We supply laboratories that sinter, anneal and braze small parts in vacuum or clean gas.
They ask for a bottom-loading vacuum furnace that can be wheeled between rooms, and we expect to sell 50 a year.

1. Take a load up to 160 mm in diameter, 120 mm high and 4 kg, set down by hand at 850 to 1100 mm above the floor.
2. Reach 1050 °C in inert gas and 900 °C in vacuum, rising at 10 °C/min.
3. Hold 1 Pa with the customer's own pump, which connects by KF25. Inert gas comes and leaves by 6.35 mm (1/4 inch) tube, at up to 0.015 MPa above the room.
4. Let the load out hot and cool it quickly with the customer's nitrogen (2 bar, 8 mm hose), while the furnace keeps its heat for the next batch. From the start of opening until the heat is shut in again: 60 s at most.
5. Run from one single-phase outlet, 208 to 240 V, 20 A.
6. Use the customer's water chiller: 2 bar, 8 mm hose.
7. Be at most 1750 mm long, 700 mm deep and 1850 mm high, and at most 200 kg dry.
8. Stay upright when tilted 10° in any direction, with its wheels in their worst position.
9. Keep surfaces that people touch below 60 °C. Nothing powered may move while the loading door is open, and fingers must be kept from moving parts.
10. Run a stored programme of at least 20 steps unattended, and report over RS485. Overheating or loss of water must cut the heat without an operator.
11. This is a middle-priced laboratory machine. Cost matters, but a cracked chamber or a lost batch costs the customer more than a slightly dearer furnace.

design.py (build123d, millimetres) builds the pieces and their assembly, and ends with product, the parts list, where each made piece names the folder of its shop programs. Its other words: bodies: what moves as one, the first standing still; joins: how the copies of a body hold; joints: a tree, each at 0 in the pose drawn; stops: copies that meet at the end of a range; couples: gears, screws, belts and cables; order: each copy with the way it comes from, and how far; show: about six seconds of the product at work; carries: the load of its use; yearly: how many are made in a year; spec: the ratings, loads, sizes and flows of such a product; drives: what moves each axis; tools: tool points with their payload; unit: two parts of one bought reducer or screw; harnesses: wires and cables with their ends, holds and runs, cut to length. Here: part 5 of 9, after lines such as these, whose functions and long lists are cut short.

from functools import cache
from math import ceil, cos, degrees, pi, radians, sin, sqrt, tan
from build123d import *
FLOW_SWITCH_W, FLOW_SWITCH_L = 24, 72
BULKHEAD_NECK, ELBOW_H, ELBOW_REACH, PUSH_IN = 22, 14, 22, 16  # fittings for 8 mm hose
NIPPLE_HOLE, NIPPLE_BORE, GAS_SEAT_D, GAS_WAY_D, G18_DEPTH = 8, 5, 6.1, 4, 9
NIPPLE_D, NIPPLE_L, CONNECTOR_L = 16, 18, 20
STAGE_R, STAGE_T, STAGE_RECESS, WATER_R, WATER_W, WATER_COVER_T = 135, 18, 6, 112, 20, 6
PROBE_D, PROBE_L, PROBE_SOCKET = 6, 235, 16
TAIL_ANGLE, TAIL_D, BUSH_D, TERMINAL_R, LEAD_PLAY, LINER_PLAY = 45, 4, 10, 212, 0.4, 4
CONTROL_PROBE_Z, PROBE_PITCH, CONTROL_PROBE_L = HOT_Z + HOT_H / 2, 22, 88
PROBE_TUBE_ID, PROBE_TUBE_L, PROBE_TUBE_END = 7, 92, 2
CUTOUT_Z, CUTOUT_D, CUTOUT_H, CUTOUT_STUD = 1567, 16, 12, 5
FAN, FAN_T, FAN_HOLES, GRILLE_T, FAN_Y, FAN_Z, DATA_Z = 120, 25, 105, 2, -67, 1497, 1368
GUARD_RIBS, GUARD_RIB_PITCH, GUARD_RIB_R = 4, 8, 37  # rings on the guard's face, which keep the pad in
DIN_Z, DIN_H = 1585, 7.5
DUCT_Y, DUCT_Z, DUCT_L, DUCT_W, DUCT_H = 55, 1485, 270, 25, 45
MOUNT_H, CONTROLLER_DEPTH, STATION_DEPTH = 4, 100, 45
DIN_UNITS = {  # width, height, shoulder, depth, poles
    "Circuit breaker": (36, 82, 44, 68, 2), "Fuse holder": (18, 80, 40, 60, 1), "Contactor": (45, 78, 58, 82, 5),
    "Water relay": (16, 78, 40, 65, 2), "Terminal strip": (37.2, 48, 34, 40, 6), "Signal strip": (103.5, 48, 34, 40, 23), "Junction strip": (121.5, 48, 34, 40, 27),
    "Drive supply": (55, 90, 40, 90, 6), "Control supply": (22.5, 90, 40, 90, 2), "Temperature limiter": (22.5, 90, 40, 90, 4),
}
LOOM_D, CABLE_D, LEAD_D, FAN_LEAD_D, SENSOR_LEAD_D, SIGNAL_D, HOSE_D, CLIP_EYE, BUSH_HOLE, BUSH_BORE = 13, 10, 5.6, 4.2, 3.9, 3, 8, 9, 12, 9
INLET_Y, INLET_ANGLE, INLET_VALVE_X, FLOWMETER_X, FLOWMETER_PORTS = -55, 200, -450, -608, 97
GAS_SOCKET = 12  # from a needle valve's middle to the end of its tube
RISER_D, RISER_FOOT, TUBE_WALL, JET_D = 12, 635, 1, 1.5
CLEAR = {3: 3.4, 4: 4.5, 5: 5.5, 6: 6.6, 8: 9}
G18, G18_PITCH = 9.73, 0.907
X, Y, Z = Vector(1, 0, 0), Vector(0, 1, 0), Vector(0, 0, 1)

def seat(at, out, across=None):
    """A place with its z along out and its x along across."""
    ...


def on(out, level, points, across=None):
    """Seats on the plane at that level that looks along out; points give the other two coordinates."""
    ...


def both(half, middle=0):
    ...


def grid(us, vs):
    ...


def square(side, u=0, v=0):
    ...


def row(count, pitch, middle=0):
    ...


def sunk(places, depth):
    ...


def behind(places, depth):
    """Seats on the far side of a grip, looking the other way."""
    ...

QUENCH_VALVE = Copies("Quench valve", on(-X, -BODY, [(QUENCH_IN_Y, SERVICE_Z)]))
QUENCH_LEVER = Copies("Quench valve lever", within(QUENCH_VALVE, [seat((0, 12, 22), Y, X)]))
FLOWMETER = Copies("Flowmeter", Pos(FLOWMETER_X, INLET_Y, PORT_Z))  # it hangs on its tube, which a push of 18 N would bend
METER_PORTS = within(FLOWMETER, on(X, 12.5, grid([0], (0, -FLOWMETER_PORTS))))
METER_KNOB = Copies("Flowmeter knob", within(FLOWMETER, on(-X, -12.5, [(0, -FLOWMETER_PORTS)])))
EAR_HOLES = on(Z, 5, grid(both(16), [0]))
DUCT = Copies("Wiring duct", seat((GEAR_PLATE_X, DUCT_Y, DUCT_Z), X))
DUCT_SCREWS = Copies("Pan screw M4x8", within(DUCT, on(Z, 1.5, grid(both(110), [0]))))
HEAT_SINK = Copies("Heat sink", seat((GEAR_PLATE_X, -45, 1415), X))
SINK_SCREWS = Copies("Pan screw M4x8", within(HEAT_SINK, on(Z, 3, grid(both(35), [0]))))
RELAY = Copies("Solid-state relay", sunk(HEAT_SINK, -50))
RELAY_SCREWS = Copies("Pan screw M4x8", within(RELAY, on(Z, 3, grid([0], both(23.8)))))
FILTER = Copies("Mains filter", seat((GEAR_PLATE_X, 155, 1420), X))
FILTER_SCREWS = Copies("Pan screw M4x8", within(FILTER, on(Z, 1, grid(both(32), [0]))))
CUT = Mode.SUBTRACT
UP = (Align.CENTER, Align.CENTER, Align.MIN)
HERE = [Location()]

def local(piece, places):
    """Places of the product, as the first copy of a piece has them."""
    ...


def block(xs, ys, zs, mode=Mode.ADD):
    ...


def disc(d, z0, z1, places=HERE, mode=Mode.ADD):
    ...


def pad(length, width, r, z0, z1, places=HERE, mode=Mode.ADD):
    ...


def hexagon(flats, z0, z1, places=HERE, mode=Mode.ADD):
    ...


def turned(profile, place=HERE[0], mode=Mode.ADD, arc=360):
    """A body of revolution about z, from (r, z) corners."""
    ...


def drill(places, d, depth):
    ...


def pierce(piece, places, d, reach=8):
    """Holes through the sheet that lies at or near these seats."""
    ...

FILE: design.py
def needle_knob(d, stem, reach):
    with BuildPart() as p:
        turned([(0, -stem), (2.5, -stem), (2.5, reach - 12), (d / 2, reach - 12), (d / 2, reach - 1.5), (d / 2 - 1.5, reach), (0, reach)])
    return p.part


def make_flowmeter():
    ports, foot = local(FLOWMETER, METER_PORTS), -FLOWMETER_PORTS
    with BuildPart() as p:
        pad(25, 25, 2, foot - 11, 11)
        disc(17, 0, 22, local(FLOWMETER, METER_KNOB))
        turned([(0, foot - 4), (3, foot - 4), (4.5, 5), (0, 5)], mode=CUT)
        drill(ports, G18, 7)
        drill(ports, 4, 12)
        disc(5, -12, 22, local(FLOWMETER, METER_KNOB), CUT)
        for z in row(11, 6, foot / 2):
            block(both(4), (-12.5, -12.2), both(0.25, z), CUT)
    return p.part


def tube_union(tube, through):
    """G1/8 male with a compression nut."""
    with BuildPart() as p:
        disc(G18, -6.5, 12)
        hexagon(14, 0, 6)
        hexagon(14.3, 12, 24)
        disc(tube, GAS_SOCKET, 24, mode=CUT)
        disc(through, -6.5, GAS_SOCKET, mode=CUT)
    return p.part


def elbow_head(thread, neck_length, flats):
    mouth = [seat((0, 0, ELBOW_H), X)]
    disc(thread, -neck_length, 0)
    hexagon(flats, 0, 6)
    block(both(7), both(7), (6, ELBOW_H + 7))
    disc(13.5, 7, ELBOW_REACH, mouth)
    disc(HOSE_D, ELBOW_REACH - PUSH_IN, ELBOW_REACH, mouth, CUT)  # push-in 8
    disc(5, 0, ELBOW_REACH, mouth, CUT)
    disc(6, -neck_length, ELBOW_H + 4, mode=CUT)


def through_way(length):
    """The bore of a straight bulkhead fitting, with push-in 8 at both ends."""
    disc(6, -BULKHEAD_NECK, length, mode=CUT)
    drill([Pos(0, 0, length)] + behind(HERE, BULKHEAD_NECK), HOSE_D, PUSH_IN)


def make_water_connector():
    with BuildPart() as p:
        disc(G18, -6.5, 0)
        hexagon(14, 0, 6)
        disc(13.5, 6, CONNECTOR_L)
        disc(HOSE_D, CONNECTOR_L - PUSH_IN, CONNECTOR_L, mode=CUT)  # push-in 8
        Hole(NIPPLE_BORE / 2)
    return p.part


def make_water_elbow():
    with BuildPart() as p:
        elbow_head(G18, WATER_COVER_T, 14)
    return p.part


def make_bulkhead_elbow():
    with BuildPart() as p:
        elbow_head(16, BULKHEAD_NECK, 19)
        drill(behind(HERE, BULKHEAD_NECK), HOSE_D, PUSH_IN)  # push-in 8
    return p.part


def make_water_bulkhead():
    with BuildPart() as p:
        disc(16, -BULKHEAD_NECK, PUSH_IN)
        hexagon(19, 0, 6)
        through_way(PUSH_IN)
    return p.part

def make_flow_switch():
    with BuildPart() as p:
        disc(16, -BULKHEAD_NECK, FLOW_SWITCH_L)
        hexagon(FLOW_SWITCH_W, 0, FLOW_SWITCH_L - PUSH_IN)
        block(both(5), (0, FLOW_SWITCH_W / 2 + 8), (12, FLOW_SWITCH_L - PUSH_IN))  # reed contact
        through_way(FLOW_SWITCH_L)
    return p.part


def make_riser_union():
    with BuildPart() as p:
        turned([(RISER_D / 2, 18), (10, 18), (10, 0), (7.5, -4), (7.5, -20), (4, -20), (4, -4), (3, -4), (3, 0), (RISER_D / 2, 0)])  # push-in 12 to 8
    return p.part


def make_quench_valve():
    with BuildPart() as p:
        disc(16, -BULKHEAD_NECK, 52)
        pad(24, 24, 4, 0, 36)
        through_way(52)
        drill(local(QUENCH_VALVE, QUENCH_LEVER), 8.1, 5)
        disc(12.1, -19, -5, local(QUENCH_VALVE, QUENCH_LEVER), CUT)
    return p.part


def make_quench_valve_lever():
    """Lever and plug, shut."""
    with BuildPart() as p:
        disc(12, -19, -5)
        disc(8, -5, 4)
        pad(48, 13, 5, 4, 9, [Pos(17, 0)])
        disc(6, -7, 7, [seat((0, 0, -12), X)], CUT)
    return p.part


# ---------------------------------------------------------------- bought: electrics


def make_stage_thermocouple():
    with BuildPart() as p:
        disc(PROBE_D, -PROBE_L, 0)
        disc(12, -PROBE_L - PROBE_SOCKET, -PROBE_L)
    return p.part


def make_control_thermocouple():
    with BuildPart() as p:
        disc(PROBE_D, -CONTROL_PROBE_L, 0)
        pad(42, 16, 3, 0, 5)
        disc(15, 5, 24)
        drill(EAR_HOLES, CLEAR[4], 5)
    return p.part


def make_protection_tube():
    with BuildPart() as p:
        disc(BUSH_D, -PROBE_TUBE_L, 0)
        fillet(p.edges().sort_by(Axis.Z)[0], PROBE_TUBE_END)
        drill(HERE, PROBE_TUBE_ID, PROBE_TUBE_L - PROBE_TUBE_END)
    return p.part


def make_casing_cutout():
    with BuildPart() as p:
        disc(4, -CUTOUT_STUD, 0)
        hexagon(CUTOUT_D + 1, 0, 4)
        disc(CUTOUT_D, 4, CUTOUT_H)
    return p.part


def make_heater_terminal():
    with BuildPart() as p:
        pad(42, 18, 3, 0, 5)
        pad(20, 18, 2, 5, 24)
        disc(TAIL_D, 0, 14, mode=CUT)
        drill(EAR_HOLES, CLEAR[4], 5)
    return p.part


def make_fan_frame():
    with BuildPart() as p:
        pad(FAN, FAN, 6, 0, FAN_T)
        disc(FAN - 5, 0, FAN_T, mode=CUT)
        block(both(FAN / 2 - 1), both(3), (FAN_T - 3, FAN_T))
        block(both(3), both(FAN / 2 - 1), (FAN_T - 3, FAN_T))
        disc(42, FAN_T - 3, FAN_T)
        disc(30, 5, FAN_T)
        drill(on(Z, FAN_T, square(FAN_HOLES)), CLEAR[4], FAN_T)
    return p.part


def make_fan_rotor():
    with BuildPart() as p:
        disc(42, 2, FAN_T - 3.5)
        with Locations((0, 0, 11.5)), PolarLocations(35, 7):
            Box(40, 24, 1.2, rotation=(40, 0, 0))
        disc(30.1, 4.9, FAN_T, mode=CUT)
    return p.part


def grille():
    """Rings on two diagonal bars, too close for a finger."""
    with BuildSketch() as bars:
        for r in range(FAN // 2 - 4, 0, -8):
            Circle(r)
            Circle(r - GRILLE_T, mode=CUT)
        for turn in both(45):
            Rectangle(FAN_HOLES * sqrt(2), GRILLE_T, rotation=turn)
    extrude(bars.sketch, GRILLE_T)


def make_finger_guard():
    eyes = on(Z, 0, square(FAN_HOLES))
    with BuildPart() as p:
        grille()
        disc(9, 0, GRILLE_T, eyes)
        disc(CLEAR[4], 0, GRILLE_T, eyes, CUT)
    return p.part


def make_fan_guard():
    with BuildPart() as p:
        pad(FAN + 5, FAN + 5, 3, 0, 10)
        with BuildSketch():
            Circle(FAN / 2 - 2)
            for r in reversed(row(GUARD_RIBS, GUARD_RIB_PITCH, GUARD_RIB_R)):
                Circle(r, mode=CUT)
                Circle(r - GRILLE_T)
            Rectangle(FAN, 11, mode=CUT)
            Rectangle(11, FAN, mode=CUT)
            Circle(15, mode=CUT)
        extrude(amount=10, mode=CUT)
        disc(FAN - 2, 0, 8, mode=CUT)
        grille()  # behind the pad
        disc(4, 0, 8, on(Z, 0, square(FAN_HOLES)), CUT)
    return p.part


def make_fan_filter():
    with BuildPart() as p:
        disc(FAN - 2, GRILLE_T, 8)
    return p.part


def make_controller():
    with BuildPart() as p:
        pad(96, 48, 1.5, 0, 7)
        block(both(45.9), both(22.4), (-CONTROLLER_DEPTH, 0))
        block((-44, 8), both(20), (6.4, 7), CUT)  # display
        disc(9, 7, 8, on(Z, 0, [(18, 14), (18, 2), (18, -10), (32, 14)]))
        block((41, 45), (-12, 6), (7, 7.6))
    return p.part


def make_controller_clip():
    with BuildPart() as p:
        pad(100, 53, 2, 0, 10)
        block(both(45.9), both(22.4), (0, 10), CUT)
    return p.part


def make_switch_body():
    with BuildPart() as p:
        turned([(0, -STATION_DEPTH), (11, -STATION_DEPTH), (11, 0), (14.5, 0), (14.5, 8), (13.5, 10), (11.55, 10), (11.55, 2), (0, 2)])
    return p.part


def make_power_lamp():
    with BuildPart() as p:
        disc(29, 0, 15)
        fillet(p.edges().sort_by(Axis.Z)[-1], 5)
        disc(22, -STATION_DEPTH, 0)
    return p.part


def make_button():
    with BuildPart() as p:
        disc(23, 5, 13)
        fillet(p.edges().sort_by(Axis.Z)[-1], 1.5)
    return p.part


def make_stop_button():
    with BuildPart() as p:
        disc(28, 13.5, 24)
        fillet(p.edges().sort_by(Axis.Z)[-1], 3)
        disc(23, 5, 13.5)
    return p.part


def make_selector_knob():
    with BuildPart() as p:
        disc(23, 2, 11)
        pad(7, 22, 2, 11, 22)
    return p.part


def make_data_socket():
    with BuildPart() as p:
        pad(31, 12.5, 1, -5, 0)
        with BuildSketch() as shell:
            Trapezoid(17, 8, 80, rotation=180)
            fillet(shell.vertices(), 2)
        extrude(amount=6)
        drill(on(Z, 6, grid(row(5, 2.77), [1.4]) + grid(row(4, 2.77), [-1.4])), 1, 5)
        drill(on(Z, 0, grid(both(12.5), [0])), 3, 5)
    return p.part


def din_rail(length, rail, screws):
    with BuildPart() as p:
        block(both(length / 2), both(13.5), (0, DIN_H))
        block(both(length / 2), both(17.5), (DIN_H - 1, DIN_H))
        block(both(length / 2), both(12.5), (1, DIN_H), CUT)
        pierce(rail, screws, CLEAR[4])
    return p.part


def din_device(name):
    """A unit that clips on the rail, with a row of terminal screws on each shoulder."""
    width, height, shoulder, depth, poles = DIN_UNITS[name]
    with BuildPart() as p:
        block(both(width / 2), both(height / 2), (-4, shoulder))
        block(both(width / 2), both(height / 2 - 18), (shoulder, depth))
        block(both(width / 2), both(17.5), (-1, 0), CUT)
        block(both(width / 2), both(17), (-4, -1), CUT)
        drill(on(Z, shoulder, grid(row(poles, width / poles), both(height / 2 - 9))), 3.5, 6)
    return p.part


def make_wiring_duct():
    with BuildPart() as p:
        block(both(DUCT_L / 2), both(DUCT_W / 2), (0, DUCT_H))
        block(both(DUCT_L / 2), both(DUCT_W / 2 - 1.5), (1.5, DUCT_H), CUT)
        with Locations(*((x, 0, 10) for x in row(13, 20))):
            Box(8, 30, 40, align=UP, mode=CUT)
        for y in both(DUCT_W / 2):
            block(both(DUCT_L / 2), both(0.6, y), (DUCT_H - 3.2, DUCT_H - 1.5), CUT)
        pierce(DUCT, DUCT_SCREWS, CLEAR[4])
    return p.part


def make_duct_lid():
    with BuildPart() as p:
        block(both(DUCT_L / 2), both(DUCT_W / 2 + 1.2), (-3, 1.2))
        block(both(DUCT_L / 2), both(DUCT_W / 2), (-1.6, 0), CUT)
        block(both(DUCT_L / 2), both(DUCT_W / 2 - 0.4), (-3, 0), CUT)
    return p.part


def make_heat_sink():
    with BuildPart() as p:
        block(both(41), both(40), (0, 3))
        block(both(5), both(40), (0, 50))
        block(both(24), both(40), (44, 50))
        for z in row(5, 7.5, 23):
            block(both(28), both(40), both(1, z))
        pierce(HEAT_SINK, SINK_SCREWS, CLEAR[4])
        drill(local(HEAT_SINK, sunk(RELAY_SCREWS, 3)), 4, 8)
    return p.part


def make_solid_state_relay():
    with BuildPart() as p:
        pad(45, 58, 2, 0, 24)
        pad(10, 12, 2, 0, 24, local(RELAY, RELAY_SCREWS), CUT)
        pierce(RELAY, RELAY_SCREWS, CLEAR[4])
        disc(8, 24, 27, on(Z, 0, grid(both(14), both(21))))
    return p.part


def make_tie_mount():
    with BuildPart() as p:
        pad(19, 19, 2, 0, 1.5)
        pad(9, 9, 1, 1.5, MOUNT_H)
        block(both(2), both(5), (1.5, MOUNT_H - 1), CUT)
    return p.part


def make_mains_filter():
    with BuildPart() as p:
        pad(76, 20, 4, 0, 1)
        pad(50, 64, 3, 0, 32)
        pierce(FILTER, FILTER_SCREWS, CLEAR[4])
    return p.part
